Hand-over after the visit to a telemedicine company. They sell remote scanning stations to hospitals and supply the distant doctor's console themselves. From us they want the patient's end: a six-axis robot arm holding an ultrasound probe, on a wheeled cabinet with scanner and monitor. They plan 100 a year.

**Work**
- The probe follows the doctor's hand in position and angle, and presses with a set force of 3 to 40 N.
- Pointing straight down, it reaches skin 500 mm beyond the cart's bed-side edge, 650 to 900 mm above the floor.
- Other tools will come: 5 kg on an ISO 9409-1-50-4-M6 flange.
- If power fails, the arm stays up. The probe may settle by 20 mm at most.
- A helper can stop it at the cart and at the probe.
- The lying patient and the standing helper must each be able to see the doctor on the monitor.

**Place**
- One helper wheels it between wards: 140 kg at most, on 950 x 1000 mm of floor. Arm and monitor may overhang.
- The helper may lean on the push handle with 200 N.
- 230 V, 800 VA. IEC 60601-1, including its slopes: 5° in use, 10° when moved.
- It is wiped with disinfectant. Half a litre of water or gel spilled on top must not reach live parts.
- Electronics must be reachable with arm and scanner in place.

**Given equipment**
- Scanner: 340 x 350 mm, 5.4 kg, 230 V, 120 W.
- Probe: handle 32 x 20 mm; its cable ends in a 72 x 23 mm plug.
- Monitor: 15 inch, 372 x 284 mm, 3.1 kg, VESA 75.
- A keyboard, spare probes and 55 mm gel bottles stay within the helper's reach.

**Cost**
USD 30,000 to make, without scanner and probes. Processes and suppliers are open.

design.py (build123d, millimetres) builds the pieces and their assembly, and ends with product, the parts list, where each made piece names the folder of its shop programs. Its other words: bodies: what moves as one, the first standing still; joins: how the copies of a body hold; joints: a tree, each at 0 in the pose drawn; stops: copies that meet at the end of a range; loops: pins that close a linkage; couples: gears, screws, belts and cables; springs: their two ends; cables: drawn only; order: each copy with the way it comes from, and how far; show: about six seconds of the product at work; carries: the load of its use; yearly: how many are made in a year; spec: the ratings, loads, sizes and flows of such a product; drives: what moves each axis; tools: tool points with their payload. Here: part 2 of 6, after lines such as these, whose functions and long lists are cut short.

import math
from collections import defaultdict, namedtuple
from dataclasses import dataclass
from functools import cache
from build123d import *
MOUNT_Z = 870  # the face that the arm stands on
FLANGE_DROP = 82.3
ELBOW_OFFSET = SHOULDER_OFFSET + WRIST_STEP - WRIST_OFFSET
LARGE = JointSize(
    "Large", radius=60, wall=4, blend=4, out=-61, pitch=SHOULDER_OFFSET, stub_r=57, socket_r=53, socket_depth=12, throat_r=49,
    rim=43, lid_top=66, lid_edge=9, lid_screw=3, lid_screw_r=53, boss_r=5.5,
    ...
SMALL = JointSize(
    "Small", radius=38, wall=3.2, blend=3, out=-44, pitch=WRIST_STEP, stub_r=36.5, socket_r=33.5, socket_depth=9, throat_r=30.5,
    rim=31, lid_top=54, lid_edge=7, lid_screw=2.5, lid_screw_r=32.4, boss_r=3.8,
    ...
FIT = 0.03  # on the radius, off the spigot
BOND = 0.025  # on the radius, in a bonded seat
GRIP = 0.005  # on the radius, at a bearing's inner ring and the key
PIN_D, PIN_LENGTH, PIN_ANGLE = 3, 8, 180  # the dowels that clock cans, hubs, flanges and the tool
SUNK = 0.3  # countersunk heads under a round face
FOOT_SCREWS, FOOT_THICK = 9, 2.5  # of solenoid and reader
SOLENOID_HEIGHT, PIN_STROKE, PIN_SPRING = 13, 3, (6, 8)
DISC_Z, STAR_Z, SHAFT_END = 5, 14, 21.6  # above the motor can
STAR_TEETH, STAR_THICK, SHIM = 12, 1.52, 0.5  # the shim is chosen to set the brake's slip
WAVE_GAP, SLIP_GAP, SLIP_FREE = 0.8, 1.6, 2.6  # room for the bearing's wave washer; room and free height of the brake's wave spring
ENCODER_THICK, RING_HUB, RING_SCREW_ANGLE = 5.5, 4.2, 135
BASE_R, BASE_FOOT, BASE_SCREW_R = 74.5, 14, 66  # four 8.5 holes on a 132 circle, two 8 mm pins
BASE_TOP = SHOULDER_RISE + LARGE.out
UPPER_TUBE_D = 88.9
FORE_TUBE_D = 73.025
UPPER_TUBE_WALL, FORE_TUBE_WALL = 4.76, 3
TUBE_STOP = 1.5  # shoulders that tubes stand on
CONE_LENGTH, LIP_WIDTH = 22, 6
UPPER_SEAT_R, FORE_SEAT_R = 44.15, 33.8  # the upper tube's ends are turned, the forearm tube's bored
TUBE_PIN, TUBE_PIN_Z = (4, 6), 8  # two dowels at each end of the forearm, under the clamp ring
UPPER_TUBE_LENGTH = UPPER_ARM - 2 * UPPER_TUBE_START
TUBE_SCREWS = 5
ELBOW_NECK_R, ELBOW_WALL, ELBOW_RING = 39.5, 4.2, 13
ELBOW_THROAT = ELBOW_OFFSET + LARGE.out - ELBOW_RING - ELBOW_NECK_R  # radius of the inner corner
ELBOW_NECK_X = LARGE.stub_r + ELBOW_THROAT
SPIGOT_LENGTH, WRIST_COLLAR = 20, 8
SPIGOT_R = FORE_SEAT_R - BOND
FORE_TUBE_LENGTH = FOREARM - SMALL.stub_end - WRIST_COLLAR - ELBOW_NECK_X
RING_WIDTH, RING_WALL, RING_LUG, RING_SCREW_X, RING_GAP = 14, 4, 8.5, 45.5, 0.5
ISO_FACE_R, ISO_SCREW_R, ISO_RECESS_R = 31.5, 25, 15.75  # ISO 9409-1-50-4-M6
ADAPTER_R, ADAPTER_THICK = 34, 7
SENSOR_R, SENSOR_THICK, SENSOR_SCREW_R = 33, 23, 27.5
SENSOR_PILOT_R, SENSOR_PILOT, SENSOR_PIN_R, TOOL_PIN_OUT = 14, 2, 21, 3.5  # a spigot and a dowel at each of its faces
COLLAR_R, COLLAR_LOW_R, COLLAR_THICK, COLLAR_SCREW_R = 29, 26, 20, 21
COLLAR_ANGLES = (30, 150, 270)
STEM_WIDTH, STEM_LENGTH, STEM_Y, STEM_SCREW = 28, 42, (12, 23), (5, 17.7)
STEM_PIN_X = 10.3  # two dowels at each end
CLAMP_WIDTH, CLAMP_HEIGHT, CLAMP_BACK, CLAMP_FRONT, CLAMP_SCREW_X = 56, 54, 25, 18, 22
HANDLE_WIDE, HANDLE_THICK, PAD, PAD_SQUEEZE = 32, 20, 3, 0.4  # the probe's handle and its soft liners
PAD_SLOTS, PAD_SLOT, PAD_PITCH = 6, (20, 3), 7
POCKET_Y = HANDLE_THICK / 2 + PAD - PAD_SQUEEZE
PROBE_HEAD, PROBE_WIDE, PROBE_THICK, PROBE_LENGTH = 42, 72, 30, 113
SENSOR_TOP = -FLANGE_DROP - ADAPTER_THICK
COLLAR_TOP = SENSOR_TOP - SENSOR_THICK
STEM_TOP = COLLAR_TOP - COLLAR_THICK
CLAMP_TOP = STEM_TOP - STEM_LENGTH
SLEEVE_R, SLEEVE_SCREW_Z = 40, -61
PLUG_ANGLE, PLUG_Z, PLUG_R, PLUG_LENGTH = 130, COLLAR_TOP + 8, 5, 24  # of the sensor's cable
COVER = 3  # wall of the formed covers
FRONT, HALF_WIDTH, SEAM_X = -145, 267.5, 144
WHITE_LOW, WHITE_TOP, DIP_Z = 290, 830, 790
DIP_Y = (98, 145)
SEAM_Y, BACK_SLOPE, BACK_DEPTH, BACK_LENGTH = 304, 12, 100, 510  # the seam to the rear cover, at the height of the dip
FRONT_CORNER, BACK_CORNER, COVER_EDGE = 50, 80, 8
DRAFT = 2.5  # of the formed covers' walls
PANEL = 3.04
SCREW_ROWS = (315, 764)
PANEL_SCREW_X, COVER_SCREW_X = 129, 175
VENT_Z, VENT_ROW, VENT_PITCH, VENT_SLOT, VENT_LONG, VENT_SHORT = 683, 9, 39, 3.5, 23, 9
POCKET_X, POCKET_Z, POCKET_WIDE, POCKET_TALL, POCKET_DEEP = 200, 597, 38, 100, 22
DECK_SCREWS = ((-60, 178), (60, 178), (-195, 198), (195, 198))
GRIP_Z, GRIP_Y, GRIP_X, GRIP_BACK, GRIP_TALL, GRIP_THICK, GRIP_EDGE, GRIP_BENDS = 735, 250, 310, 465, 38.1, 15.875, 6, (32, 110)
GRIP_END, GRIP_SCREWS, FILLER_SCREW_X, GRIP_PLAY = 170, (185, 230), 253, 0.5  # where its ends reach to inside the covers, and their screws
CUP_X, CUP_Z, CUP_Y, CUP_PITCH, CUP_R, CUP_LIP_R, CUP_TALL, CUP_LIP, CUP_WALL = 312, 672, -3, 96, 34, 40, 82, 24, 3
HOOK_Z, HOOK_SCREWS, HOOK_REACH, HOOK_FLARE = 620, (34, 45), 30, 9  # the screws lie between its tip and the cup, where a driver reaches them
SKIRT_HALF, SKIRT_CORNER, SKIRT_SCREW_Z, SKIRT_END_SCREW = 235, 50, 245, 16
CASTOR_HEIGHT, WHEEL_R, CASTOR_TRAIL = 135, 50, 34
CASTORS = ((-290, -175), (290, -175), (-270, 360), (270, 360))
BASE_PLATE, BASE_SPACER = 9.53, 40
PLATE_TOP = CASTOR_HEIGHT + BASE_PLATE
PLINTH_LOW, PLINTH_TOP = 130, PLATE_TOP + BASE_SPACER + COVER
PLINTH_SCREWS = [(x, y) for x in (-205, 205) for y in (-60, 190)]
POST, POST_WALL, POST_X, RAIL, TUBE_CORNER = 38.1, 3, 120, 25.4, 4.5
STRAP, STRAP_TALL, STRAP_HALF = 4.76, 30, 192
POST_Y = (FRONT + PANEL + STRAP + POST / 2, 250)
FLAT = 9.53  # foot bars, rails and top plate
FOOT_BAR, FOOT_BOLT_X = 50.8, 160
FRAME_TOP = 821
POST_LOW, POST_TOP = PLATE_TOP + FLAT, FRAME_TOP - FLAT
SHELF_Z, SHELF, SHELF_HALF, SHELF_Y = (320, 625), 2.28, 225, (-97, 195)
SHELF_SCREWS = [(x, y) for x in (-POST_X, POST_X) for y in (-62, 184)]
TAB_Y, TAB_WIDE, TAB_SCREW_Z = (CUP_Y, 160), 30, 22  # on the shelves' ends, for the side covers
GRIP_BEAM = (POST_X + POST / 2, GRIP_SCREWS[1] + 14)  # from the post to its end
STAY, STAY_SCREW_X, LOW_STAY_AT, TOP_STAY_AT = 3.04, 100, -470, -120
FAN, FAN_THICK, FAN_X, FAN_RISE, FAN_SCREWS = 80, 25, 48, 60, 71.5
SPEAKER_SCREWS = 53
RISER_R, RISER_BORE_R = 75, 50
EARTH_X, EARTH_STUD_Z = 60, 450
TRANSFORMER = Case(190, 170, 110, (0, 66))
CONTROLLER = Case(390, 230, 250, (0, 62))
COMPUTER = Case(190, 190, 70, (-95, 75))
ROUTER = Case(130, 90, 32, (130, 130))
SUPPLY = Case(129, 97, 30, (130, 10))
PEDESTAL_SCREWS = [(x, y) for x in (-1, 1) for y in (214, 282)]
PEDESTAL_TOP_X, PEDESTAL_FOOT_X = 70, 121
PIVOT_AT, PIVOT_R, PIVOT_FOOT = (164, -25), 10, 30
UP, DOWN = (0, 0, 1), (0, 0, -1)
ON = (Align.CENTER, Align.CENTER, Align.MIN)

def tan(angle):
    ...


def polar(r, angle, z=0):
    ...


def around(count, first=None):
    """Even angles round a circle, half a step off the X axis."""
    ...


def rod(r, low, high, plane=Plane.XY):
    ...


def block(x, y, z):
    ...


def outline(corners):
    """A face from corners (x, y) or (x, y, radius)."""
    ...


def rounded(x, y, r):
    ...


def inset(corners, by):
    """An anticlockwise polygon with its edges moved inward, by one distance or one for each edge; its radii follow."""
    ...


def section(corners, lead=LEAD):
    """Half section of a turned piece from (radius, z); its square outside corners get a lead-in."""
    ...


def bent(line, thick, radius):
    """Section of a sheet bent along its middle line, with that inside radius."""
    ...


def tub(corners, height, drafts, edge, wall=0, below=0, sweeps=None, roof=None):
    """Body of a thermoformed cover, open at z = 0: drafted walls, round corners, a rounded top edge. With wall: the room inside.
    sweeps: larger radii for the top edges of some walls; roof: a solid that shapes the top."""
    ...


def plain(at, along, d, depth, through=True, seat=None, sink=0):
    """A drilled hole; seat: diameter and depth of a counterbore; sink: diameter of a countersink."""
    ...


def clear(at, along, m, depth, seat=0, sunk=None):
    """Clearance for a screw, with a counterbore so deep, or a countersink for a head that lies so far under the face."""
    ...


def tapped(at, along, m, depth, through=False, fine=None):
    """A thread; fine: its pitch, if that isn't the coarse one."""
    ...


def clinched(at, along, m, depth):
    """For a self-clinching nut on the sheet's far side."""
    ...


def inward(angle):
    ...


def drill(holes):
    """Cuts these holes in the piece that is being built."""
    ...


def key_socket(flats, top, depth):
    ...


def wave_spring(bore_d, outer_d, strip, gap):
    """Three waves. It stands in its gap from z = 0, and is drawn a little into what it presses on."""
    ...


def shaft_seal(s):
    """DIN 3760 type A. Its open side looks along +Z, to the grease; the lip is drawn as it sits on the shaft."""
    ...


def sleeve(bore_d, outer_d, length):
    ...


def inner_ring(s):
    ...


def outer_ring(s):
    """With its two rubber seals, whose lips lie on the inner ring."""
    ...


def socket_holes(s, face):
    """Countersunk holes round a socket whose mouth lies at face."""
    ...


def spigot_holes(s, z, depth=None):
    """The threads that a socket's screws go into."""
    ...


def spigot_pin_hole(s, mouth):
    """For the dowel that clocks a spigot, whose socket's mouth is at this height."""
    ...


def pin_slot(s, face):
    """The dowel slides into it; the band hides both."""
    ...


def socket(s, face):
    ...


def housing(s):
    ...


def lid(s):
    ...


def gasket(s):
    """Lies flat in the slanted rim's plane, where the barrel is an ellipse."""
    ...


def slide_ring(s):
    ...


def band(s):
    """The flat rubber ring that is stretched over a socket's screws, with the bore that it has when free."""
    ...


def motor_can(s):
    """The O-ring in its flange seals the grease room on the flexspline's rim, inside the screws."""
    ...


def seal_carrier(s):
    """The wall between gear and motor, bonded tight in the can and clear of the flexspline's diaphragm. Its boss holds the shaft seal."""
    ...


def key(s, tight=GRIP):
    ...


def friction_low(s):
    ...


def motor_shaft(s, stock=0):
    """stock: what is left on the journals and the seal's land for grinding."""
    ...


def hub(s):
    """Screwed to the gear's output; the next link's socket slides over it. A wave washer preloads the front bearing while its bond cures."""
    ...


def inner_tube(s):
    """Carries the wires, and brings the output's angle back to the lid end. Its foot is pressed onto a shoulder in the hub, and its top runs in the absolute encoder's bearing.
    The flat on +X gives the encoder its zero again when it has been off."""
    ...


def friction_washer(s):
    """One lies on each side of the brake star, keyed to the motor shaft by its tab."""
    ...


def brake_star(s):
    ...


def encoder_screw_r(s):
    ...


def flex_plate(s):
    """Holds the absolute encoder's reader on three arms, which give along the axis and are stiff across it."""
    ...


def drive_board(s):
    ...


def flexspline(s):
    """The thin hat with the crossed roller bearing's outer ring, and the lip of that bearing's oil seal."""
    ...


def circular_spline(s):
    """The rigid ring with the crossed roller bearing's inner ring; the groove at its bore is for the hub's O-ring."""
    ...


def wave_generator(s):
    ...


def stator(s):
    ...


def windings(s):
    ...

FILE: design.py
def rotor(s):
    with BuildPart() as ring:
        add(rod(s.gap_r - 0.6, s.stack_low - 2, s.stack_top + 2))
        Hole(s.rotor_r)
        with PolarLocations(s.gap_r - 0.6, 20):
            Box(4, 0.5, 4 * s.stack + 20, mode=Mode.SUBTRACT)  # between the magnets
    return ring.part


def lead_bush(s):
    """Lines the hole that the motor's leads leave its can by; z = 0 is the can's outside."""
    bore_r, r, low = (s.winding - 0.5) / 2, (s.winding + 0.5) / 2 - BOND, s.stator_r - 1 - s.can_r
    with BuildPart() as bush:
        revolve(section([(bore_r, low), (r, low), (r, 0), (r + 0.6, 0), (r + 0.6, 0.6), (bore_r, 0.6)], 0), Axis.Z)
    return bush.part


def encoder_disc(s):
    """The optical disc; its hub runs from the rear bearing up to the lower friction washer, which turns with it."""
    low, top, disc, bore_r = s.rear_bearing + s.bearing_width, friction_low(s), s.can_top + DISC_Z, s.shaft_r + GRIP + BOND
    with BuildPart() as wheel:
        revolve(section([(bore_r, low), (s.race_r, low), (s.race_r, disc), (s.pin_r - 6, disc), (s.pin_r - 6, disc + 0.6), (s.race_r, disc + 0.6), (s.race_r, top - 1), (s.shaft_r + 4, top - 1), (s.shaft_r + 4, top), (bore_r, top)], 0), Axis.Z)
    return wheel.part


def foot():
    extrude(rounded((-3, 3), (-FOOT_SCREWS - 2.6, FOOT_SCREWS + 2.6), 2.6), FOOT_THICK)
    drill([clear((0, y, FOOT_THICK), DOWN, 2, FOOT_THICK) for y in (-FOOT_SCREWS, FOOT_SCREWS)])


def encoder_reader(s):
    with BuildPart() as fork:
        add(block((-8.5, 3.5), (-6, 6), (0, 9)))
        foot()
        add(block((-9, -5.5), (-7, 7), (DISC_Z - 0.6, DISC_Z + 1.2)), mode=Mode.SUBTRACT)
    return fork.part


def make_brake_solenoid():
    with BuildPart() as coil:
        Cylinder(5.3, SOLENOID_HEIGHT, align=ON)
        foot()
        add([rod(1.55, 2, SOLENOID_HEIGHT), rod(2.6, PIN_SPRING[0], SOLENOID_HEIGHT - 1)], mode=Mode.SUBTRACT)
    return coil.part


def make_brake_pin():
    """Drawn pulled in, as under power; without it the spring lifts the pin between the star's teeth."""
    collar = PIN_SPRING[1]
    with BuildPart() as pin:
        revolve(section([(0, 2), (1.5, 2), (1.5, collar), (2.5, collar), (2.5, collar + 1), (1.5, collar + 1), (1.5, STAR_Z - 0.6), (0, STAR_Z - 0.6)], 0.3), Axis.Z)
    return pin.part


def make_brake_spring():
    low, high = PIN_SPRING
    with BuildPart() as coil:
        revolve(section([(1.8, low), (2.4, low), (2.4, high), (1.8, high)], 0), Axis.Z)
    return coil.part


def slip_spring(s):
    """Squeezed by 1 mm, it clamps the star between the friction washers. Bronze on hardened steel (0.25) holds 1.8 N m at the motor, 180 N m at the joint
    (at the wrist 0.32 and 33), and slips when the pin catches the star at speed."""
    return wave_spring(2 * s.shaft_r + 0.4, *s.brake_spring[:2], SLIP_GAP)


def shim(s):
    return sleeve(2 * s.shaft_r + 0.1, s.brake_spring[0], SHIM)


def wave_washer(s):
    return wave_spring(*s.preload[:3], WAVE_GAP)


def circlip(s):
    """DIN 471."""
    thick, width, lug, gap = s.clip
    r, eye_x, hang = s.groove_r, (gap + 0.9 * lug) / 2, (Align.CENTER, Align.MAX)
    with BuildPart() as clip:
        with BuildSketch():
            with Locations((0, 0.2 * width)):
                Circle(r + 0.8 * width)
            Rectangle(gap + 1.8 * lug, 2 * r, align=hang)
            Circle(r + lug, mode=Mode.INTERSECT)
            Circle(r, mode=Mode.SUBTRACT)
            Rectangle(gap, 2 * r, align=hang, mode=Mode.SUBTRACT)
            with Locations([(x, -math.sqrt((r + 0.55 * lug) ** 2 - x * x)) for x in (-eye_x, eye_x)]):
                Circle(0.225 * lug, mode=Mode.SUBTRACT)
        extrude(amount=thick)
    return clip.part


def absolute_holes(s):
    return [tapped(polar(encoder_screw_r(s), a), UP, 2, ENCODER_THICK, True) for a in (0, 180)]


def encoder_race(s, play=0):
    """The absolute encoder's own sealed bearing, which keeps its ring in the middle of its reader, is drawn as a rib in a groove"""
    r, low, high = s.tube_r + 5 + play, 1.5 - play, ENCODER_THICK - 1.5 + play
    return [(r, 0), (r, low), (r + 0.8, low), (r + 0.8, high), (r, high), (r, ENCODER_THICK)]


def absolute_reader(s):
    with BuildPart() as ring:
        revolve(section([*encoder_race(s, 0.02), (s.tube_r + 11.5, ENCODER_THICK), (s.tube_r + 11.5, 0)], 0), Axis.Z)
        drill(absolute_holes(s))
    return ring.part


def ring_hole(s):
    return tapped(polar(s.tube_r + 3, RING_SCREW_ANGLE, -RING_HUB / 2), inward(RING_SCREW_ANGLE), 2, 3.3, True)


def absolute_ring(s):
    """Its hub has a set screw, which bears on the inner tube's flat."""
    bore_r, hub_r = s.tube_seat_r + 0.015, s.tube_r + 3
    with BuildPart() as ring:
        revolve(section([(bore_r, -RING_HUB), (hub_r, -RING_HUB), (hub_r, 0), *encoder_race(s), (bore_r, ENCODER_THICK)], 0), Axis.Z)
        drill([ring_hole(s)])
    return ring.part


# ---------------------------------------------------------------- the joint's pieces in both sizes
def make_large_motor_can():
    return motor_can(LARGE)


def make_large_lead_bush():
    return lead_bush(LARGE)


def make_large_outer_ring():
    return outer_ring(LARGE)


def make_large_inner_ring():
    return inner_ring(LARGE)


def make_large_stator():
    return stator(LARGE)


def make_large_windings():
    return windings(LARGE)


def make_large_motor_shaft():
    return motor_shaft(LARGE)


def make_large_rotor():
    return rotor(LARGE)


def make_large_seal_carrier():
    return seal_carrier(LARGE)


def make_large_shaft_seal():
    return shaft_seal(LARGE)


def make_large_key():
    return key(LARGE)


def make_large_flexspline():
    return flexspline(LARGE)


def make_large_circular_spline():
    return circular_spline(LARGE)


def make_large_wave_generator():
    return wave_generator(LARGE)


def make_large_housing():
    return housing(LARGE)


def make_large_slide_ring():
    return slide_ring(LARGE)


def make_large_hub():
    return hub(LARGE)


def make_large_inner_tube():
    return inner_tube(LARGE)


def make_large_wave_washer():
    return wave_washer(LARGE)


def make_large_encoder_disc():
    return encoder_disc(LARGE)


def make_large_encoder_reader():
    return encoder_reader(LARGE)


def make_large_friction_washer():
    return friction_washer(LARGE)


def make_large_brake_star():
    return brake_star(LARGE)


def make_large_slip_spring():
    return slip_spring(LARGE)


def make_large_shim():
    return shim(LARGE)


def make_large_circlip():
    return circlip(LARGE)


def make_large_drive_board():
    return drive_board(LARGE)


def make_large_absolute_ring():
    return absolute_ring(LARGE)


def make_large_flex_plate():
    return flex_plate(LARGE)


def make_large_absolute_reader():
    return absolute_reader(LARGE)


def make_large_gasket():
    return gasket(LARGE)


def make_large_lid():
    return lid(LARGE)


def make_large_band():
    return band(LARGE)


def make_small_motor_can():
    return motor_can(SMALL)


def make_small_lead_bush():
    return lead_bush(SMALL)


def make_small_outer_ring():
    return outer_ring(SMALL)


def make_small_inner_ring():
    return inner_ring(SMALL)


def make_small_stator():
    return stator(SMALL)


def make_small_windings():
    return windings(SMALL)


def make_small_motor_shaft():
    return motor_shaft(SMALL)


def make_small_rotor():
    return rotor(SMALL)


def make_small_seal_carrier():
    return seal_carrier(SMALL)


def make_small_shaft_seal():
    return shaft_seal(SMALL)


def make_small_key():
    return key(SMALL)


def make_small_flexspline():
    return flexspline(SMALL)


def make_small_circular_spline():
    return circular_spline(SMALL)


def make_small_wave_generator():
    return wave_generator(SMALL)


def make_small_housing():
    return housing(SMALL)


def make_small_slide_ring():
    return slide_ring(SMALL)


def make_small_hub():
    return hub(SMALL)


def make_small_inner_tube():
    return inner_tube(SMALL)


def make_small_wave_washer():
    return wave_washer(SMALL)


def make_small_encoder_disc():
    return encoder_disc(SMALL)


def make_small_encoder_reader():
    return encoder_reader(SMALL)


def make_small_friction_washer():
    return friction_washer(SMALL)


def make_small_brake_star():
    return brake_star(SMALL)


def make_small_slip_spring():
    return slip_spring(SMALL)


def make_small_shim():
    return shim(SMALL)


def make_small_circlip():
    return circlip(SMALL)


def make_small_drive_board():
    return drive_board(SMALL)


def make_small_absolute_ring():
    return absolute_ring(SMALL)


def make_small_flex_plate():
    return flex_plate(SMALL)


def make_small_absolute_reader():
    return absolute_reader(SMALL)


def make_small_gasket():
    return gasket(SMALL)


def make_small_lid():
    return lid(SMALL)


def make_small_band():
    return band(SMALL)


# ================================================================ links
BASE_SCREWS, BASE_PINS, SEAT_SCREWS = around(4), (0, 180), around(4, 15)


def arm_base_holes():
    bolts = [plain(polar(BASE_SCREW_R, a, BASE_FOOT), DOWN, 8.5, BASE_FOOT, seat=(14, 8.5)) for a in BASE_SCREWS]
    pins = [plain(polar(BASE_SCREW_R, a), UP, 8.1, 9, False) for a in BASE_PINS]
    ring = [tapped(polar(BASE_SCREW_R, a, BASE_FOOT), DOWN, 3, 8) for a in SEAT_SCREWS]
    return bolts + pins + ring + socket_holes(LARGE, Pos(0, 0, BASE_TOP))


def make_arm_base():
    floor = BASE_TOP - LARGE.socket_depth
    with BuildPart() as base:
        revolve(section([(40, 0), (BASE_R, 0), (BASE_R, BASE_FOOT), (LARGE.stub_r, BASE_FOOT), (LARGE.stub_r, BASE_TOP), (LARGE.socket_r, BASE_TOP), (LARGE.socket_r, floor), (40, floor)]), Axis.Z)
        add(pin_slot(LARGE, Pos(0, 0, BASE_TOP)), mode=Mode.SUBTRACT)
        drill(arm_base_holes())
    return base.part


TUBE_SCREW_ANGLES = around(TUBE_SCREWS, 0)
TUBE_SCREW_Z = -LARGE.socket_depth / 2


def tube_flange_holes():
    wall = LARGE.socket_r - UPPER_SEAT_R + 0.1
    return spigot_holes(LARGE, TUBE_SCREW_Z, wall) + [spigot_pin_hole(LARGE, 0)] + [clear(polar(LARGE.socket_r, a, TUBE_SCREW_Z), inward(a), 4, wall, sunk=SUNK) for a in TUBE_SCREW_ANGLES]


def make_tube_flange():
    """The dark cone at each end of the upper arm; z = 0 is the stub's end."""
    s, seat = LARGE, UPPER_SEAT_R + BOND
    low, stop = -s.socket_depth, TUBE_STOP - s.socket_depth
    with BuildPart() as flange:
        revolve(section([(seat - 3, low), (s.socket_r - FIT, low), (s.socket_r - FIT, 0), (s.stub_r, 0), (s.stub_r, 8, 10), (UPPER_TUBE_D / 2 + 3, CONE_LENGTH), (seat, CONE_LENGTH), (seat, stop), (seat - 3, stop)]), Axis.Z)
        drill(tube_flange_holes())
    return flange.part


def upper_tube_holes():
    z = TUBE_SCREW_Z + LARGE.socket_depth - TUBE_STOP
    wall = UPPER_SEAT_R - UPPER_TUBE_D / 2 + UPPER_TUBE_WALL
    return [tapped(polar(UPPER_SEAT_R, a, h), inward(a), 4, wall + 0.1, True) for h in (z, UPPER_TUBE_LENGTH - z) for a in TUBE_SCREW_ANGLES]


def make_upper_tube():
    r, top, seat = UPPER_TUBE_D / 2, UPPER_TUBE_LENGTH, LARGE.socket_depth - TUBE_STOP + CONE_LENGTH + LIP_WIDTH
    with BuildPart() as tube:
        revolve(section([(r - UPPER_TUBE_WALL, 0), (UPPER_SEAT_R, 0), (UPPER_SEAT_R, seat), (r, seat + 0.5), (r, top - seat - 0.5), (UPPER_SEAT_R, top - seat), (UPPER_SEAT_R, top), (r - UPPER_TUBE_WALL, top)]), Axis.Z)
        drill(upper_tube_holes())
    return tube.part


def make_tube_lip():
    seat, r = UPPER_SEAT_R + BOND, UPPER_TUBE_D / 2
    with BuildPart() as lip:
        revolve(section([(seat, 0), (r + 2.8, 0), (r + 2.8, 2.5), (r + 1, LIP_WIDTH), (seat, LIP_WIDTH)], 0), Axis.Z)
    return lip.part


def neck_plane():
    return Plane((ELBOW_NECK_X, 0, -ELBOW_OFFSET), x_dir=(0, 1, 0), z_dir=(1, 0, 0))


@cache
def elbow_bend(wall):
    """The quarter bend from the socket to the neck, through circles that swing about its inner corner."""
    pivot, circles = Pos(ELBOW_NECK_X, 0, LARGE.out - ELBOW_RING), []
    for k in range(7):
        t = (k / 6) ** 1.35
        r = LARGE.stub_r + (ELBOW_NECK_R - LARGE.stub_r) * t * t * (3 - 2 * t)
        circles.append(Wire.make_circle(r - wall, Plane(pivot * Rot(0, -15 * k, 0) * Pos(-ELBOW_THROAT - r, 0, 0))))
    return Solid.make_loft(circles)


def elbow_core(reach=1):
    """The hollow, with the bores of socket and neck running so far past the ends."""
    with BuildPart() as core:
        add(elbow_bend(ELBOW_WALL))
        add(rod(LARGE.throat_r, LARGE.out - ELBOW_RING - 4, LARGE.out + reach))
        add(rod(SPIGOT_R - 4, -5, SPIGOT_LENGTH + reach, neck_plane()))
        add(rod(LARGE.stub_r, LARGE.out - ELBOW_RING - 3, LARGE.out) - rod(LARGE.throat_r, -ELBOW_OFFSET, 0), mode=Mode.SUBTRACT)  # floor of the socket
        add(rod(ELBOW_NECK_R, -4, 1, neck_plane()) - rod(SPIGOT_R - 4, -9, 9, neck_plane()), mode=Mode.SUBTRACT)  # root of the spigot
    return core.part


def tube_pin_holes(frame, r, d):
    """Two opposite holes on the Y of this frame, whose origin is an end of the forearm's tube."""
    return [plain((frame * Pos(polar(r, a, TUBE_PIN_Z))).position, (frame * Pos(inward(a))).position - frame.position, d, 4.2) for a in (90, 270)]


def elbow_holes():
    return tube_pin_holes(neck_plane().location, SPIGOT_R, TUBE_PIN[0]) + socket_holes(LARGE, Pos(0, 0, LARGE.out))


def make_elbow():
    with BuildPart() as elbow:
        add(elbow_bend(0))
        add(rod(LARGE.stub_r, LARGE.out - ELBOW_RING, LARGE.out))
        add(rod(SPIGOT_R, 0, SPIGOT_LENGTH, neck_plane()))
        add(elbow_core(), mode=Mode.SUBTRACT)
        add(socket(LARGE, Pos(0, 0, LARGE.out)), mode=Mode.SUBTRACT)
        drill(elbow_holes())
    return elbow.part


FORE_TUBE_ENDS = (Location(), Pos(0, 0, FORE_TUBE_LENGTH) * Rot(180, 0, 0))


def forearm_tube_holes():
    """In one line at both ends, so that the wrist's first axis is parallel to the elbow's."""
    return [hole for end in FORE_TUBE_ENDS for hole in tube_pin_holes(end, FORE_TUBE_D / 2, TUBE_PIN[0] + 0.1)]


def make_forearm_tube():
    r, top, seat = FORE_TUBE_D / 2, FORE_TUBE_LENGTH, SPIGOT_LENGTH + 0.5
    with BuildPart() as tube:
        revolve(section([(FORE_SEAT_R, 0), (r, 0), (r, top), (FORE_SEAT_R, top), (FORE_SEAT_R, top - seat), (r - FORE_TUBE_WALL, top - seat - 0.5), (r - FORE_TUBE_WALL, seat + 0.5), (FORE_SEAT_R, seat)], 0.3), Axis.Z)
        drill(forearm_tube_holes())
    return tube.part


def wrist_flange_holes():
    return tube_pin_holes(Pos(0, 0, WRIST_COLLAR) * Rot(0, 0, 90), SPIGOT_R, TUBE_PIN[0]) + [spigot_pin_hole(SMALL, 0)] + spigot_holes(SMALL, -SMALL.socket_depth / 2)


def make_wrist_flange():
    s, top = SMALL, WRIST_COLLAR + SPIGOT_LENGTH
    with BuildPart() as flange:
        revolve(section([(24, -s.socket_depth), (s.socket_r - FIT, -s.socket_depth), (s.socket_r - FIT, 0), (s.stub_r + 1, 0), (s.stub_r + 1, WRIST_COLLAR), (SPIGOT_R, WRIST_COLLAR), (SPIGOT_R, top),
                         (SPIGOT_R - 3.5, top), (SPIGOT_R - 3.5, 1), (24, 1)]), Axis.Z)
        drill(wrist_flange_holes())
    return flange.part


def clamp_ring_holes():
    return [clear((RING_SCREW_X, RING_LUG, RING_WIDTH / 2), (0, -1, 0), 4, RING_LUG - RING_GAP), tapped((-RING_SCREW_X, RING_GAP, RING_WIDTH / 2), (0, 1, 0), 4, RING_LUG - RING_GAP, True)]


def clamp_ring_plan():
    with BuildSketch() as plan:
        Circle(FORE_TUBE_D / 2 + RING_WALL)
        RectangleRounded(2 * RING_SCREW_X + 10, 2 * RING_LUG, 1)
        fillet([v for v in plan.vertices() if abs(v.X) < RING_SCREW_X and abs(v.Y) > 1], 2.5)
        Circle(FORE_TUBE_D / 2, mode=Mode.SUBTRACT)
        split(bisect_by=Plane.XZ.offset(-RING_GAP), keep=Keep.BOTTOM)
    return plan.sketch.face()


def make_clamp_ring():
    """One half of the ring that squeezes the forearm's tube onto its spigot."""
    with BuildPart() as half:
        extrude(clamp_ring_plan(), RING_WIDTH)
        drill(clamp_ring_holes())
    return half.part


def cable_tie(tube_d):
    """Round a tube."""
    r = tube_d / 2
    with BuildPart() as tie:
        with BuildSketch():
            Circle(r + 0.8)
            add(rounded((r - 3, r + 13), (-8, 8), 5))
            Circle(r, mode=Mode.SUBTRACT)
            add(rounded((r + 2.5, r + 12), (-7, 7), 4), mode=Mode.SUBTRACT)
        extrude(amount=3.6)
    return tie.part

def make_lead_tie():
    """Holds the two outside cables together, halfway along the forearm."""
    with BuildPart() as tie:
        extrude(rounded((-4.3, 4.3), (-7.2, 7), 4) - rounded((-3.3, 3.3), (-6.2, 6), 3), 2.5)
        add(block((3.8, 8), (-2, 2), (-0.8, 3.3)))
    return tie.part


def make_upper_tie():
    return cable_tie(UPPER_TUBE_D)


def make_forearm_tie():
    return cable_tie(FORE_TUBE_D)


# ================================================================ tool
ISO_ANGLES, SENSOR_ANGLES, SLEEVE_ANGLES = around(4), around(4, 15), (30, 150, 270)


def tool_flange_holes():
    face = [tapped(polar(ISO_SCREW_R, a, -FLANGE_DROP), UP, 6, 11) for a in ISO_ANGLES] + [plain(polar(ISO_SCREW_R, 90, -FLANGE_DROP), UP, 6, 6.5, False)]
    return face + [tapped(polar(SMALL.stub_r, a, SLEEVE_SCREW_Z), inward(a), 3, 6.5) for a in SLEEVE_ANGLES] + socket_holes(SMALL, Pos(0, 0, SMALL.out))


def make_tool_flange():
    s, face, floor = SMALL, -FLANGE_DROP, SMALL.out - SMALL.socket_depth
    with BuildPart() as flange:
        revolve(section([(ISO_RECESS_R, face), (ISO_FACE_R, face), (ISO_FACE_R, face + 13), (s.stub_r, face + 16), (s.stub_r, s.out), (s.socket_r, s.out), (s.socket_r, floor), (26, floor), (26, face + 18), (19, face + 18),
                         (19, face + 9), (12, face + 9), (12, face + 6), (ISO_RECESS_R, face + 6)]), Axis.Z)
        add(pin_slot(s, Pos(0, 0, s.out)), mode=Mode.SUBTRACT)
        drill(tool_flange_holes())
    return flange.part


def tool_pin_hole(x, y, z, along, slip=False):
    """A reamed hole that holds a dowel, or a drilled one that slips over it."""
    return plain((x, y, z), along, PIN_D + 0.1 * slip, (TOOL_PIN_OUT if slip else PIN_LENGTH - TOOL_PIN_OUT) + 0.5, False)


def sensor_pin_hole(z, along, slip=False):
    return tool_pin_hole(*polar(SENSOR_PIN_R, PIN_ANGLE, z), along, slip)


def stem_pin_holes(z, along, slip=False):
    return [tool_pin_hole(side * STEM_PIN_X, STEM_SCREW[1], z, along, slip) for side in (-1, 1)]


def adapter_holes():
    return ([clear(polar(ISO_SCREW_R, a, SENSOR_TOP), UP, 6, ADAPTER_THICK, sunk=SUNK) for a in ISO_ANGLES] + [plain(polar(ISO_SCREW_R, 90, SENSOR_TOP), UP, 6.1, ADAPTER_THICK)]
            + [tapped(polar(SENSOR_SCREW_R, a, SENSOR_TOP), UP, 4, ADAPTER_THICK, True) for a in SENSOR_ANGLES] + [sensor_pin_hole(SENSOR_TOP, UP)._replace(depth=ADAPTER_THICK, through=True)])


def make_adapter():
    pilot, spigot, low = ISO_RECESS_R - FIT, SENSOR_PILOT_R - FIT, SENSOR_TOP - SENSOR_PILOT
    with BuildPart() as plate:
        revolve(section([(10, low), (spigot, low), (spigot, SENSOR_TOP), (ADAPTER_R, SENSOR_TOP), (ADAPTER_R, -FLANGE_DROP), (pilot, -FLANGE_DROP), (pilot, 4 - FLANGE_DROP), (10, 4 - FLANGE_DROP)]), Axis.Z)
        drill(adapter_holes())
    return plate.part


SENSOR_SEAT, PLUG_THREAD = 9, 6
PLUG_FACE = Plane(polar(SENSOR_R, PLUG_ANGLE, PLUG_Z), x_dir=UP, z_dir=polar(1, PLUG_ANGLE))


def sensor_holes():
    return ([clear(polar(SENSOR_SCREW_R, a, COLLAR_TOP), UP, 4, SENSOR_THICK, seat=SENSOR_SEAT) for a in SENSOR_ANGLES] + [tapped(polar(COLLAR_SCREW_R, a, COLLAR_TOP), UP, 4, 8) for a in COLLAR_ANGLES]
            + [sensor_pin_hole(SENSOR_TOP, DOWN, True), sensor_pin_hole(COLLAR_TOP, UP, True)])


def make_force_sensor():
    """Its M8 socket lies flush, so that the sleeve slides over it."""
    r, recess = SENSOR_PILOT_R, SENSOR_PILOT + 0.5
    with BuildPart() as sensor:
        revolve(section([(0, COLLAR_TOP + recess), (r, COLLAR_TOP + recess), (r, COLLAR_TOP), (SENSOR_R, COLLAR_TOP), (SENSOR_R, SENSOR_TOP), (r, SENSOR_TOP), (r, SENSOR_TOP - recess), (0, SENSOR_TOP - recess)]), Axis.Z)
        add(rod(4, -PLUG_THREAD - 1, 1, PLUG_FACE), mode=Mode.SUBTRACT)
        drill(sensor_holes())
    return sensor.part


def make_sensor_plug():
    """Moulded on the tool's cable, and screwed in through the sleeve. The stop button's lead joins the cable in it."""
    with BuildPart() as plug:
        revolve(section([(0, -PLUG_THREAD), (4, -PLUG_THREAD), (4, 0), (PLUG_R, 0), (PLUG_R, PLUG_LENGTH - 6), (3.2, PLUG_LENGTH), (0, PLUG_LENGTH)]), Axis.Z)
    return plug.part


def make_sensor_sleeve():
    top, low, r = SMALL.out - 1, COLLAR_TOP - 2, SLEEVE_R
    with BuildPart() as cover:
        revolve(section([(COLLAR_R + 1, low), (r, low, 4), (r, top), (r - 1.8, top), (r - 1.8, SLEEVE_SCREW_Z + 5), (SMALL.stub_r + 0.15, SLEEVE_SCREW_Z + 5), (SMALL.stub_r + 0.15, SLEEVE_SCREW_Z - 5),
                         (r - 1.8, SLEEVE_SCREW_Z - 7), (r - 1.8, low + 1.6, 2), (COLLAR_R + 1, low + 1.6)], 0), Axis.Z)
        drill([clear(polar(r, a, SLEEVE_SCREW_Z), inward(a), 3, 4, sunk=SUNK) for a in SLEEVE_ANGLES] + [plain(polar(r, PLUG_ANGLE, PLUG_Z), inward(PLUG_ANGLE), 2 * PLUG_R + 1, 4)])
    return cover.part


COLLAR_SEAT, STEM_SEAT = 10, 39
COLLAR_STEP, FLUTES, FLUTE_D, FLUTE_LENGTH = 11, 12, 6.35, 9


def collar_holes():
    return ([clear(polar(COLLAR_SCREW_R, a, STEM_TOP), UP, 4, COLLAR_THICK, seat=COLLAR_SEAT) for a in COLLAR_ANGLES]
            + [tapped((side * STEM_SCREW[0], STEM_SCREW[1], STEM_TOP), UP, 4, 10) for side in (-1, 1)] + stem_pin_holes(STEM_TOP, UP, True) + [sensor_pin_hole(COLLAR_TOP, DOWN)])


def flute_points():
    return [polar(COLLAR_LOW_R + FLUTE_D / 2, a, STEM_TOP) for a in around(FLUTES)]


def make_tool_collar():
    spigot, top = SENSOR_PILOT_R - FIT, COLLAR_TOP + SENSOR_PILOT
    with BuildPart() as collar:
        revolve(section([(10, STEM_TOP), (COLLAR_LOW_R + 1.5, STEM_TOP), (COLLAR_LOW_R + 1.5, STEM_TOP + COLLAR_STEP), (COLLAR_R, STEM_TOP + COLLAR_STEP), (COLLAR_R, COLLAR_TOP), (spigot, COLLAR_TOP), (spigot, top), (10, top)]), Axis.Z)
        add([rod(FLUTE_D / 2, 0, FLUTE_LENGTH, Plane(p)) for p in flute_points()], mode=Mode.SUBTRACT)
        drill(collar_holes())
    return collar.part


def stem_holes():
    return [clear((side * STEM_SCREW[0], STEM_SCREW[1], STEM_TOP), DOWN, 4, STEM_LENGTH) for side in (-1, 1)] + stem_pin_holes(STEM_TOP, DOWN) + stem_pin_holes(CLAMP_TOP, UP)


def stem_plan():
    return rounded((-STEM_WIDTH / 2, STEM_WIDTH / 2), STEM_Y, 4)


def make_stem():
    with BuildPart() as stem:
        extrude(Pos(0, 0, CLAMP_TOP) * stem_plan(), STEM_LENGTH)
        drill(stem_holes())
    return stem.part


CLAMP_MIDDLE = CLAMP_TOP - CLAMP_HEIGHT / 2
CHANNEL_HALF, CLAMP_EDGE = HANDLE_WIDE / 2 + 0.2, 1.5
BUTTON_D, BUTTON_PROUD, BUTTON_PLAY, BUTTON_BAR = 8.6, 2, 0.2, (13.6, 1.2)  # the bar at its foot: length and thickness
BAY_X, BAY_HALF, BAY_FLOOR, BAY_CORNER = (-25.5, -10.5), 17, 13.8, 2.5  # the room for the button's switches, in the clamp's back
BAY_COVER, BAY_COVER_HALF, BAY_SCREW = 1.52, 25, (-15.5, 21)
BUTTON_Y = BAY_FLOOR + BUTTON_D / 2 + BUTTON_PLAY
SWITCH, SWITCH_FOOT, SWITCH_HOLES, SWITCH_PLUNGER, SWITCH_PINS = (12.8, 6.5, 5.8), -1.5, 6.5, (-1.5, 5.9), (5.08, 3.5)  # from between its two holes
SWITCH_X, SWITCH_Z = BAY_X[0] + BUTTON_BAR[1] + 0.1 + SWITCH_PLUNGER[1], SWITCH[0] / 2 + 0.2
SOCKET_X, SOCKET_THREAD, SOCKET_FLANGE, BUTTON_PLUG = -21.5, 5, 2, 22  # on the clamp's top, for the button's lead
SWITCH_PLACES = [Plane((SWITCH_X, BAY_FLOOR + SWITCH[2] / 2, CLAMP_MIDDLE + side * SWITCH_Z), x_dir=(0, 0, side), z_dir=(0, -side, 0)).location for side in (-1, 1)]


def clamp_half(y):
    """The half that reaches from the split to y, with the channel for the probe's handle. The halves close metal to metal, so the screws can't squeeze the pads any further."""
    way, half = math.copysign(1, y), CLAMP_WIDTH / 2
    extrude(Pos(0, 0, CLAMP_TOP - CLAMP_HEIGHT) * outline([(-half, 0), (-CHANNEL_HALF, 0), (-CHANNEL_HALF, way * POCKET_Y), (CHANNEL_HALF, way * POCKET_Y), (CHANNEL_HALF, 0), (half, 0),
                                                           (half, y - CLAMP_EDGE * way), (half - CLAMP_EDGE, y), (CLAMP_EDGE - half, y), (-half, y - CLAMP_EDGE * way)]), CLAMP_HEIGHT)


def bay_outline(half, grow=0):
    """On the clamp's back, so far above and below the button."""
    return Pos(0, CLAMP_BACK, CLAMP_MIDDLE) * (Plane.XZ * rounded((BAY_X[0] - grow, BAY_X[1] + grow), (-half - grow, half + grow), BAY_CORNER + grow))


def switch_threads():
    return [tapped((SWITCH_X, BAY_FLOOR, CLAMP_MIDDLE + side * SWITCH_Z + k * SWITCH_HOLES / 2), (0, -1, 0), 2, 5) for side in (-1, 1) for k in (-1, 1)]


def button_cover_holes():
    return [clear((BAY_SCREW[0], CLAMP_BACK, CLAMP_MIDDLE + side * BAY_SCREW[1]), (0, -1, 0), 3, BAY_COVER) for side in (-1, 1)]


def clamp_back_holes():
    """Those that the mill drills: for the stem's screws, the cap's, the switches' and the cover's."""
    return ([clear((side * STEM_SCREW[0], STEM_SCREW[1], CLAMP_TOP - CLAMP_HEIGHT), UP, 4, CLAMP_HEIGHT, seat=STEM_SEAT) for side in (-1, 1)]
            + [tapped((side * CLAMP_SCREW_X, 0, CLAMP_MIDDLE), (0, 1, 0), 5, 9.4) for side in (-1, 1)] + switch_threads()
            + [tapped(Vector(hole.at) - Vector(0, BAY_COVER, 0), hole.along, 3, 5.5) for hole in button_cover_holes()])


def clamp_back_jig_holes():
    """For the button, its socket and the stem's dowels."""
    return [plain((-CLAMP_WIDTH / 2, BUTTON_Y, CLAMP_MIDDLE), (1, 0, 0), BUTTON_D + 2 * BUTTON_PLAY, CLAMP_WIDTH / 2 + BAY_X[0]),
            tapped((SOCKET_X, BUTTON_Y, CLAMP_TOP), DOWN, 5, CLAMP_HEIGHT / 2 - BAY_HALF, True, fine=0.5)] + stem_pin_holes(CLAMP_TOP, DOWN, True)


def make_clamp_back():
    with BuildPart() as half:
        clamp_half(CLAMP_BACK)
        extrude(bay_outline(BAY_COVER_HALF), BAY_COVER, (0, -1, 0), mode=Mode.SUBTRACT)
        extrude(bay_outline(BAY_HALF), CLAMP_BACK - BAY_FLOOR, (0, -1, 0), mode=Mode.SUBTRACT)
        drill(clamp_back_holes() + clamp_back_jig_holes())
    return half.part


CAP_SEAT = 6


def clamp_cap_holes():
    return [plain((side * CLAMP_SCREW_X, -CLAMP_FRONT, CLAMP_MIDDLE), (0, 1, 0), 5.5, CLAMP_FRONT, seat=(9, CAP_SEAT)) for side in (-1, 1)]


def make_clamp_cap():
    with BuildPart() as half:
        clamp_half(-CLAMP_FRONT)
        drill(clamp_cap_holes())
    return half.part


def make_clamp_pad():
    """40 Shore A, with slots that the ribs bulge into: the shut clamp presses the handle with about 250 N, and holds it against 300 N."""
    with BuildPart() as pad:
        with BuildSketch():
            RectangleRounded(26, CLAMP_HEIGHT - 4, 3)
            with GridLocations(0, PAD_PITCH, 1, PAD_SLOTS):
                SlotOverall(*PAD_SLOT, mode=Mode.SUBTRACT)
        extrude(amount=PAD)
    return pad.part


def make_tool_button():
    """It goes in from the bay, whose wall is z = 0. Its bar presses both switches, and their springs bring it back."""
    (long, thick), top = BUTTON_BAR, CLAMP_WIDTH / 2 + BAY_X[0] + BUTTON_PROUD
    with BuildPart() as button:
        revolve(section([(0, -thick), (BUTTON_D / 2, -thick), (BUTTON_D / 2, top, 1.2), (0, top)], 0), Axis.Z)
        extrude(rounded((-long / 2, long / 2), (-BUTTON_D / 2, BUTTON_D / 2), 1), -thick)
    return button.part


def make_tool_switch():
    """Its plunger points along +Y, and is drawn as part of the case"""
    (long, high, thick), (x, tip), (pitch, pin) = SWITCH, SWITCH_PLUNGER, SWITCH_PINS
    with BuildPart() as switch:
        extrude(rounded((-long / 2, long / 2), (SWITCH_FOOT, SWITCH_FOOT + high), 0.4), thick / 2, both=True)
        add(rod(0.8, 0, tip, Plane((x, 0, 0), z_dir=(0, 1, 0))))
        add([block((k * pitch - 0.25, k * pitch + 0.25), (SWITCH_FOOT - pin, SWITCH_FOOT), (-0.6, 0.6)) for k in (-1, 0, 1)])
        with GridLocations(SWITCH_HOLES, 0, 2, 1):
            Hole(1.1)
    return switch.part


def make_button_cover():
    with BuildPart() as cover:
        extrude(bay_outline(BAY_COVER_HALF, -0.2), BAY_COVER, (0, -1, 0))
        drill(button_cover_holes())
    return cover.part


def make_button_socket():
    """Threaded below its flange for the clamp, and above it for the plug."""
    with BuildPart() as socket_body:
        add(rod(2.5, -SOCKET_THREAD, SOCKET_FLANGE + SOCKET_THREAD))
        add(key_socket(7, SOCKET_FLANGE, SOCKET_FLANGE))
    return socket_body.part


def make_button_plug():
    with BuildPart() as plug:
        revolve(section([(2.5, 0), (3.3, 0), (3.3, BUTTON_PLUG - 7), (2, BUTTON_PLUG), (0, BUTTON_PLUG), (0, SOCKET_THREAD + 1), (2.5, SOCKET_THREAD + 1)], 0), Axis.Z)
    return plug.part


def probe_handle():
    """Handle and strain relief above a probe's head; z = 0 is the lens."""
    extrude(Pos(0, 0, PROBE_HEAD - 6) * rounded((-HANDLE_WIDE / 2, HANDLE_WIDE / 2), (-HANDLE_THICK / 2, HANDLE_THICK / 2), 5), 70)
    revolve(section([(0, 100), (8, 100), (8, 107), (4.5, PROBE_LENGTH), (0, PROBE_LENGTH)], 0), Axis.Z)


def make_convex_probe():
    half, lens, shoulder = PROBE_WIDE / 2, 14, 28
    with BuildPart() as probe:
        with BuildSketch(Plane.XZ) as face:
            with BuildLine():
                ThreePointArc((-half, lens), (0, 0), (half, lens))
                Polyline((half, lens), (half, shoulder), (HANDLE_WIDE / 2 + 2, PROBE_HEAD - 2), (-HANDLE_WIDE / 2 - 2, PROBE_HEAD - 2), (-half, shoulder), (-half, lens))
            make_face()
            fillet(face.vertices(), 11)
        extrude(amount=PROBE_THICK / 2, both=True)
        fillet(probe.faces().filter_by(Axis.Y).edges(), 9)
        for side in (-1, 1):  # the mark of its middle, and the pip that tells its left from its right
            add(block((-0.5, 0.5), sorted((side * (PROBE_THICK / 2 - 1), side * PROBE_THICK)), (3, lens + 4)), mode=Mode.SUBTRACT)
            add(Solid.make_sphere(4, Plane((14 - half, side * (PROBE_THICK / 2 - 3), lens + 6))))
        probe_handle()
    return probe.part


def make_linear_probe():
    with BuildPart() as probe:
        extrude(Plane.XZ * outline([(-27, 0, 7), (27, 0, 7), (27, 20, 8), (18, PROBE_HEAD - 2, 7), (-18, PROBE_HEAD - 2, 7), (-27, 20, 8)]), 12, both=True)
        fillet(probe.faces().filter_by(Axis.Y).edges(), 5)
        probe_handle()
    return probe.part


# ================================================================ base and frame
def both_sides(half):
    """An anticlockwise outline from its right half."""
    return half + [(-c[0], *c[1:]) for c in half[::-1]]


PLINTH = both_sides([(190, -170, 50), (265, -255, 48), (365, -175, 48), (275, -70, 70), (275, 255, 70), (345, 365, 48), (255, 440, 48), (175, 335, 50)])
FOOT_Y = (POST_Y[0] + (FOOT_BAR - POST) / 2, POST_Y[1] - (FOOT_BAR - POST) / 2)
FRAME_Y = (POST_Y[0] - POST / 2, POST_Y[1] + POST / 2)
RAIL_LENGTH = POST_Y[1] - POST_Y[0] - POST


def case_points(case):
    return [(case.at[0] + i * (case.wide / 2 + 10), case.at[1] + j * round(0.3 * case.deep)) for i in (-1, 1) for j in (-1, 1)]


def base_plate_holes():
    frame = [tapped((x, y, PLATE_TOP), DOWN, 8, BASE_PLATE, True) for x in (-FOOT_BOLT_X, FOOT_BOLT_X) for y in FOOT_Y]
    return frame + [tapped((*p, PLATE_TOP), DOWN, 5, BASE_PLATE, True) for p in PLINTH_SCREWS + case_points(TRANSFORMER)] + [clear((*p, PLATE_TOP), DOWN, 12, BASE_PLATE) for p in CASTORS]


def make_base_plate():
    with BuildPart() as plate:
        extrude(Pos(0, 0, CASTOR_HEIGHT) * outline(inset(PLINTH, 8)), BASE_PLATE)
        for x in (-1, 1):  # the fans' air leaves through these
            extrude(Pos(170 * x, 0, CASTOR_HEIGHT) * rounded((-40, 40), (-25, 155), 20), BASE_PLATE, mode=Mode.SUBTRACT)
        drill(base_plate_holes())
    return plate.part


def plinth_body(wall=0, below=0):
    return Pos(0, 0, PLINTH_LOW) * tub(PLINTH, PLINTH_TOP - PLINTH_LOW, 4, 14, wall, below)


def plinth_windows():
    return [rounded((-180, 180), (FRAME_Y[0] - 1.5, FRAME_Y[1] + 1.5), 7)]


def plinth_holes():
    return [clear((*p, PLINTH_TOP), DOWN, 5, COVER) for p in PLINTH_SCREWS]


def make_plinth():
    with BuildPart() as cover:
        add(plinth_body())
        add(plinth_body(COVER, 1), mode=Mode.SUBTRACT)
        extrude(Pos(0, 0, PLINTH_TOP) * plinth_windows()[0], -COVER, mode=Mode.SUBTRACT)
        drill(plinth_holes())
    return cover.part


def foot_bar_holes():
    return [clear((x, 0, FLAT), DOWN, 8, FLAT) for x in (-FOOT_BOLT_X, FOOT_BOLT_X)] + [tapped((EARTH_X, 0, FLAT), DOWN, 5, FLAT, True)]


def make_foot_bar():
    with BuildPart() as bar:
        extrude(rounded((-FOOT_BOLT_X - 15, FOOT_BOLT_X + 15), (-FOOT_BAR / 2, FOOT_BAR / 2), 8), FLAT)
        drill(foot_bar_holes())
    return bar.part


def post_holes():
    """For the skirt's rivet nut."""
    return [plain((0, -POST / 2, SKIRT_SCREW_Z - POST_LOW), (0, 1, 0), 7, POST_WALL)]


def make_post():
    with BuildPart() as tube:
        with BuildSketch():
            RectangleRounded(POST, POST, TUBE_CORNER)
            RectangleRounded(POST - 2 * POST_WALL, POST - 2 * POST_WALL, TUBE_CORNER - POST_WALL, mode=Mode.SUBTRACT)
        extrude(amount=POST_TOP - POST_LOW)
        drill(post_holes())
    return tube.part


def rail_holes():
    return [tapped((0, y - POST_Y[0] - POST / 2, RAIL / 2), DOWN, 5, 10) for x, y in SHELF_SCREWS if x > 0]


def make_rail():
    with BuildPart() as bar:
        Box(FLAT, RAIL_LENGTH, RAIL, align=(Align.CENTER, Align.MIN, Align.CENTER))
        drill(rail_holes())
    return bar.part


RISER_SCREWS = around(4, 0)


def top_plate_holes():
    through = [clear(polar(BASE_SCREW_R, a, POST_TOP), UP, 8, FLAT) for a in RISER_SCREWS] + [clear((*PIVOT_AT, POST_TOP), UP, 10, FLAT)]
    return through + [tapped((*p, FRAME_TOP), DOWN, 5, FLAT, True) for p in [(x * PEDESTAL_FOOT_X, y + 6 * (y > POST_Y[1])) for x, y in PEDESTAL_SCREWS] + list(DECK_SCREWS)]


def make_top_plate():
    """Its lobe carries the monitor's post, and its two ears the deck, beside the stop button."""
    half, (x, y), (ear_x, ear_y) = SEAM_X - 1, PIVOT_AT, DECK_SCREWS[-1]
    lobe = [(half, y - 30, 8), (x + 22, y - 22, 15), (x + 22, y + 22, 15), (half, y + 30, 8)]
    ears = both_sides([(half, ear_y - 14, 8), (ear_x + 14, ear_y - 14, 10), (ear_x + 14, ear_y + 14, 10), (half, ear_y + 14, 8), (half, 302, 6)])
    with BuildPart() as plate:
        extrude(Pos(0, 0, POST_TOP) * outline([(-half, FRAME_Y[0], 6), (half, FRAME_Y[0], 6), *lobe, *ears]), FLAT)
        add(rod(42, POST_TOP, FRAME_TOP), mode=Mode.SUBTRACT)
        for window in (rounded((-95, 95), (90, 160), 15), rounded((-85, 85), (198, 275), 15), rounded((-85, 85), (-118, -88), 12)):
            extrude(Pos(0, 0, POST_TOP) * window, FLAT, mode=Mode.SUBTRACT)
        drill(top_plate_holes())
    return plate.part


def front_wall(side):
    """A side cover's front wall: X runs along it from the seam, Y inward."""
    return Pos(side * SEAM_X, FRONT, 0) * Rot(0, 0, side * DRAFT)


def wall_point(side, x, inside, z):
    return (front_wall(side) * Pos(side * (x - SEAM_X), inside, z)).position


def wall_way(side):
    return polar(1, 90 + side * DRAFT)


def strap_holes():
    return ([tapped((side * PANEL_SCREW_X, FRONT + PANEL, 0), (0, 1, 0), 5, STRAP, True) for side in (-1, 1)]
            + [tapped(wall_point(side, COVER_SCREW_X, PANEL, 0), wall_way(side), 5, STRAP, True) for side in (-1, 1)])


def make_strap():
    """Carries the bed-side panel and the side covers' front walls."""
    y, rise = FRONT + PANEL + STRAP / 2, (STRAP_HALF - SEAM_X) * tan(DRAFT)
    with BuildPart() as strap:
        extrude(Pos(0, 0, -STRAP_TALL / 2) * bent([(-STRAP_HALF, y + rise), (-SEAM_X, y), (SEAM_X, y), (STRAP_HALF, y + rise)], STRAP, 6), STRAP_TALL)
        drill(strap_holes())
    return strap.part


def grip_section():
    return rounded((-GRIP_THICK / 2, GRIP_THICK / 2), (-GRIP_TALL / 2, GRIP_TALL / 2), GRIP_EDGE)


def grip_beam_holes():
    return [clear((x, 0, FLAT), DOWN, 8, FLAT) for x in GRIP_SCREWS]


def grip_beam_place(side):
    """On the grip's front face."""
    return Plane((0, GRIP_Y - GRIP_THICK / 2, GRIP_Z), x_dir=(side, 0, 0), z_dir=(0, -1, 0)).location


def make_grip_beam():
    """Welded on a rear post. Two M8 screws at 18 N m clamp the grip's end flat on its bare back: that takes 200 N m to open, and a helper who leans gives 22."""
    (root, end), half = GRIP_BEAM, GRIP_TALL / 2
    with BuildPart() as beam:
        extrude(outline([(root, -half), (end, -half, 5), (end, half, 5), (root, half)]), FLAT)
        drill(grip_beam_holes())
    return beam.part


# The rear cover's frame: Z is square to its sloping back, Y runs up the slope, z = 0 is the seam.
BACK = Plane((0, SEAM_Y + 0.3, DIP_Z), x_dir=(-1, 0, 0), z_dir=(0, 1, -tan(BACK_SLOPE))).location
STAY_X = POST_X + POST / 2 + STAY / 2


def stay_holes(y):
    return [clinched((x, y, BACK_DEPTH - COVER), DOWN, 5, STAY) for x in (-STAY_SCREW_X, STAY_SCREW_X)]


def stay(y, reach):
    """Carries the rear cover; its legs reach forward to the posts."""
    z = BACK_DEPTH - COVER - STAY / 2
    with BuildPart() as strip:
        extrude(Pos(0, y - 15, 0) * (Plane.XZ * bent([(-STAY_X, reach), (-STAY_X, z), (STAY_X, z), (STAY_X, reach)], STAY, 3.2)), 30, (0, 1, 0))
        drill(stay_holes(y))
    return strip.part


def make_low_stay():
    return stay(LOW_STAY_AT, 38)


def make_top_stay():
    return stay(TOP_STAY_AT, -36)


def shelf(flange, tabs):
    """Its front flange and the tabs at its ends stand so high; z = 0 lies on the rails."""
    t, x = SHELF / 2, HALF_WIDTH - COVER - SHELF / 2
    extrude(Plane.YZ.offset(-SHELF_HALF) * bent([(SHELF_Y[0] + t, flange), (SHELF_Y[0] + t, t), (SHELF_Y[1], t), (SHELF_Y[1], 20)], SHELF, 2.5), 2 * SHELF_HALF)
    for side in (-1, 1):
        extrude(Plane.ZX.offset(SHELF_Y[0] - 1) * rounded((20, flange + 20), sorted((side * 97, side * 250)), 6), SHELF + 2, mode=Mode.SUBTRACT)
    for y, high in zip(TAB_Y, tabs):
        extrude(Pos(0, y - TAB_WIDE / 2, 0) * (Plane.XZ * bent([(-x, high), (-x, t), (x, t), (x, high)], SHELF, 2.5)), TAB_WIDE, (0, 1, 0))


def tab_holes(places, m):
    return [clinched((side * (HALF_WIDTH - COVER), y, z), (-side, 0, 0), m, SHELF) for side in (-1, 1) for y, z in places]


def shelf_holes(cases):
    return [clear((*p, SHELF), DOWN, 5, SHELF) for p in SHELF_SCREWS] + [clinched((*p, SHELF), DOWN, 5, SHELF) for case in cases for p in case_points(case)]


def square(x, z, size):
    return [(x + i * size / 2, z + j * size / 2) for i in (-1, 1) for j in (-1, 1)]


def lower_shelf_holes():
    fans = [clinched((x, SHELF_Y[0], z), (0, 1, 0), 4, SHELF) for side in (-1, 1) for x, z in square(side * FAN_X, FAN_RISE, FAN_SCREWS)]
    return shelf_holes([CONTROLLER]) + fans + tab_holes([(y, TAB_SCREW_Z) for y in TAB_Y], 5) + [plain((side * FAN_X, SHELF_Y[0], FAN_RISE), (0, 1, 0), FAN - 4, SHELF) for side in (-1, 1)]


def make_lower_shelf():
    with BuildPart() as tray:
        shelf(FAN_RISE + 47, (TAB_SCREW_Z + 10, TAB_SCREW_Z + 10))
        drill(lower_shelf_holes())
    return tray.part


def upper_shelf_holes():
    z, hook = VENT_Z - SHELF_Z[1], [(CUP_Y, HOOK_Z + rise - SHELF_Z[1]) for rise in HOOK_SCREWS]
    tabs = tab_holes(hook, 4) + tab_holes([(TAB_Y[1], TAB_SCREW_Z)], 5)
    return shelf_holes([COMPUTER, ROUTER, SUPPLY]) + tabs + [clinched((x, SHELF_Y[0], h), (0, 1, 0), 4, SHELF) for x, h in square(0, z, SPEAKER_SCREWS)] + [plain((0, SHELF_Y[0], z), (0, 1, 0), 60, SHELF)]


def make_upper_shelf():
    with BuildPart() as tray:
        shelf(VENT_Z - SHELF_Z[1] + 42, (HOOK_Z + HOOK_SCREWS[1] - SHELF_Z[1] + 10, TAB_SCREW_Z + 10))
        drill(upper_shelf_holes())
    return tray.part


def riser_holes():
    high = MOUNT_Z - FRAME_TOP
    return ([tapped(polar(BASE_SCREW_R, a, high), DOWN, 8, 18) for a in BASE_SCREWS] + [plain(polar(BASE_SCREW_R, a, high), DOWN, 8, 8, False) for a in BASE_PINS]
            + [tapped(polar(BASE_SCREW_R, a), UP, 8, 18) for a in RISER_SCREWS])


def make_riser():
    """The arm's plate: it stands on the frame and reaches up through the deck."""
    with BuildPart() as ring:
        revolve(section([(RISER_BORE_R + 4, 0), (RISER_R, 0), (RISER_R, MOUNT_Z - FRAME_TOP), (RISER_BORE_R + 4, MOUNT_Z - FRAME_TOP)]), Axis.Z)
        drill(riser_holes())
    return ring.part


# ================================================================ covers
def seam_y(z):
    return SEAM_Y - (DIP_Z - z) * tan(BACK_SLOPE)


@cache
def side_body(wall=0, below=0):
    """The right side cover's body."""
    corners = [(FRONT, WHITE_LOW), (seam_y(WHITE_LOW), WHITE_LOW), (SEAM_Y, DIP_Z), (DIP_Y[1], DIP_Z, 25), (DIP_Y[0], WHITE_TOP, 25), (FRONT, WHITE_TOP)]
    return Plane.YZ.offset(SEAM_X).location * tub(corners, HALF_WIDTH - SEAM_X, [DRAFT, 1.2, 1.5, 1.5, 1.5, DRAFT], COVER_EDGE, wall, below, {5: FRONT_CORNER})


def cup_places(side):
    return [CUP_Y + k * CUP_PITCH for k in range(3 if side > 0 else 2)]


def pocket_face(side):
    """On the front wall at a pocket's middle: Y is up, Z points out."""
    return Plane(wall_point(side, POCKET_X, 0, POCKET_Z), x_dir=polar(1, side * DRAFT), z_dir=polar(-1, 90 + side * DRAFT)).location


def pocket_outline(grow=0):
    return rounded((-POCKET_WIDE / 2 - grow, POCKET_WIDE / 2 + grow), (-POCKET_TALL / 2 - grow, POCKET_TALL / 2 + grow), 10 + grow)


def pocket_window(side):
    return Pos(wall_point(side, POCKET_X, COVER / 2, POCKET_Z)) * (Plane.XZ * pocket_outline(0.1))


def side_front_holes(side):
    return [clear(wall_point(side, COVER_SCREW_X, 0, z), wall_way(side), 5, COVER + 0.1) for z in SCREW_ROWS]


def side_tab_holes(side):
    """Into the shelves' tabs, as the hook's screws go too"""
    places = [(y, SHELF_Z[0]) for y in TAB_Y] + [(TAB_Y[1], SHELF_Z[1])]
    return [clear((side * HALF_WIDTH, y, z + TAB_SCREW_Z), (-side, 0, 0), 5, COVER) for y, z in places]


def grip_slot():
    """Seen from the side. It is open to the back, through the rear wall too, so that the cover comes off with the grip in place"""
    front, half, r = GRIP_Y - GRIP_THICK / 2 - GRIP_PLAY, GRIP_TALL / 2 + GRIP_PLAY, GRIP_EDGE + GRIP_PLAY
    return Plane.YZ * rounded((front, SEAM_Y + 10), (GRIP_Z - half, GRIP_Z + half), r)
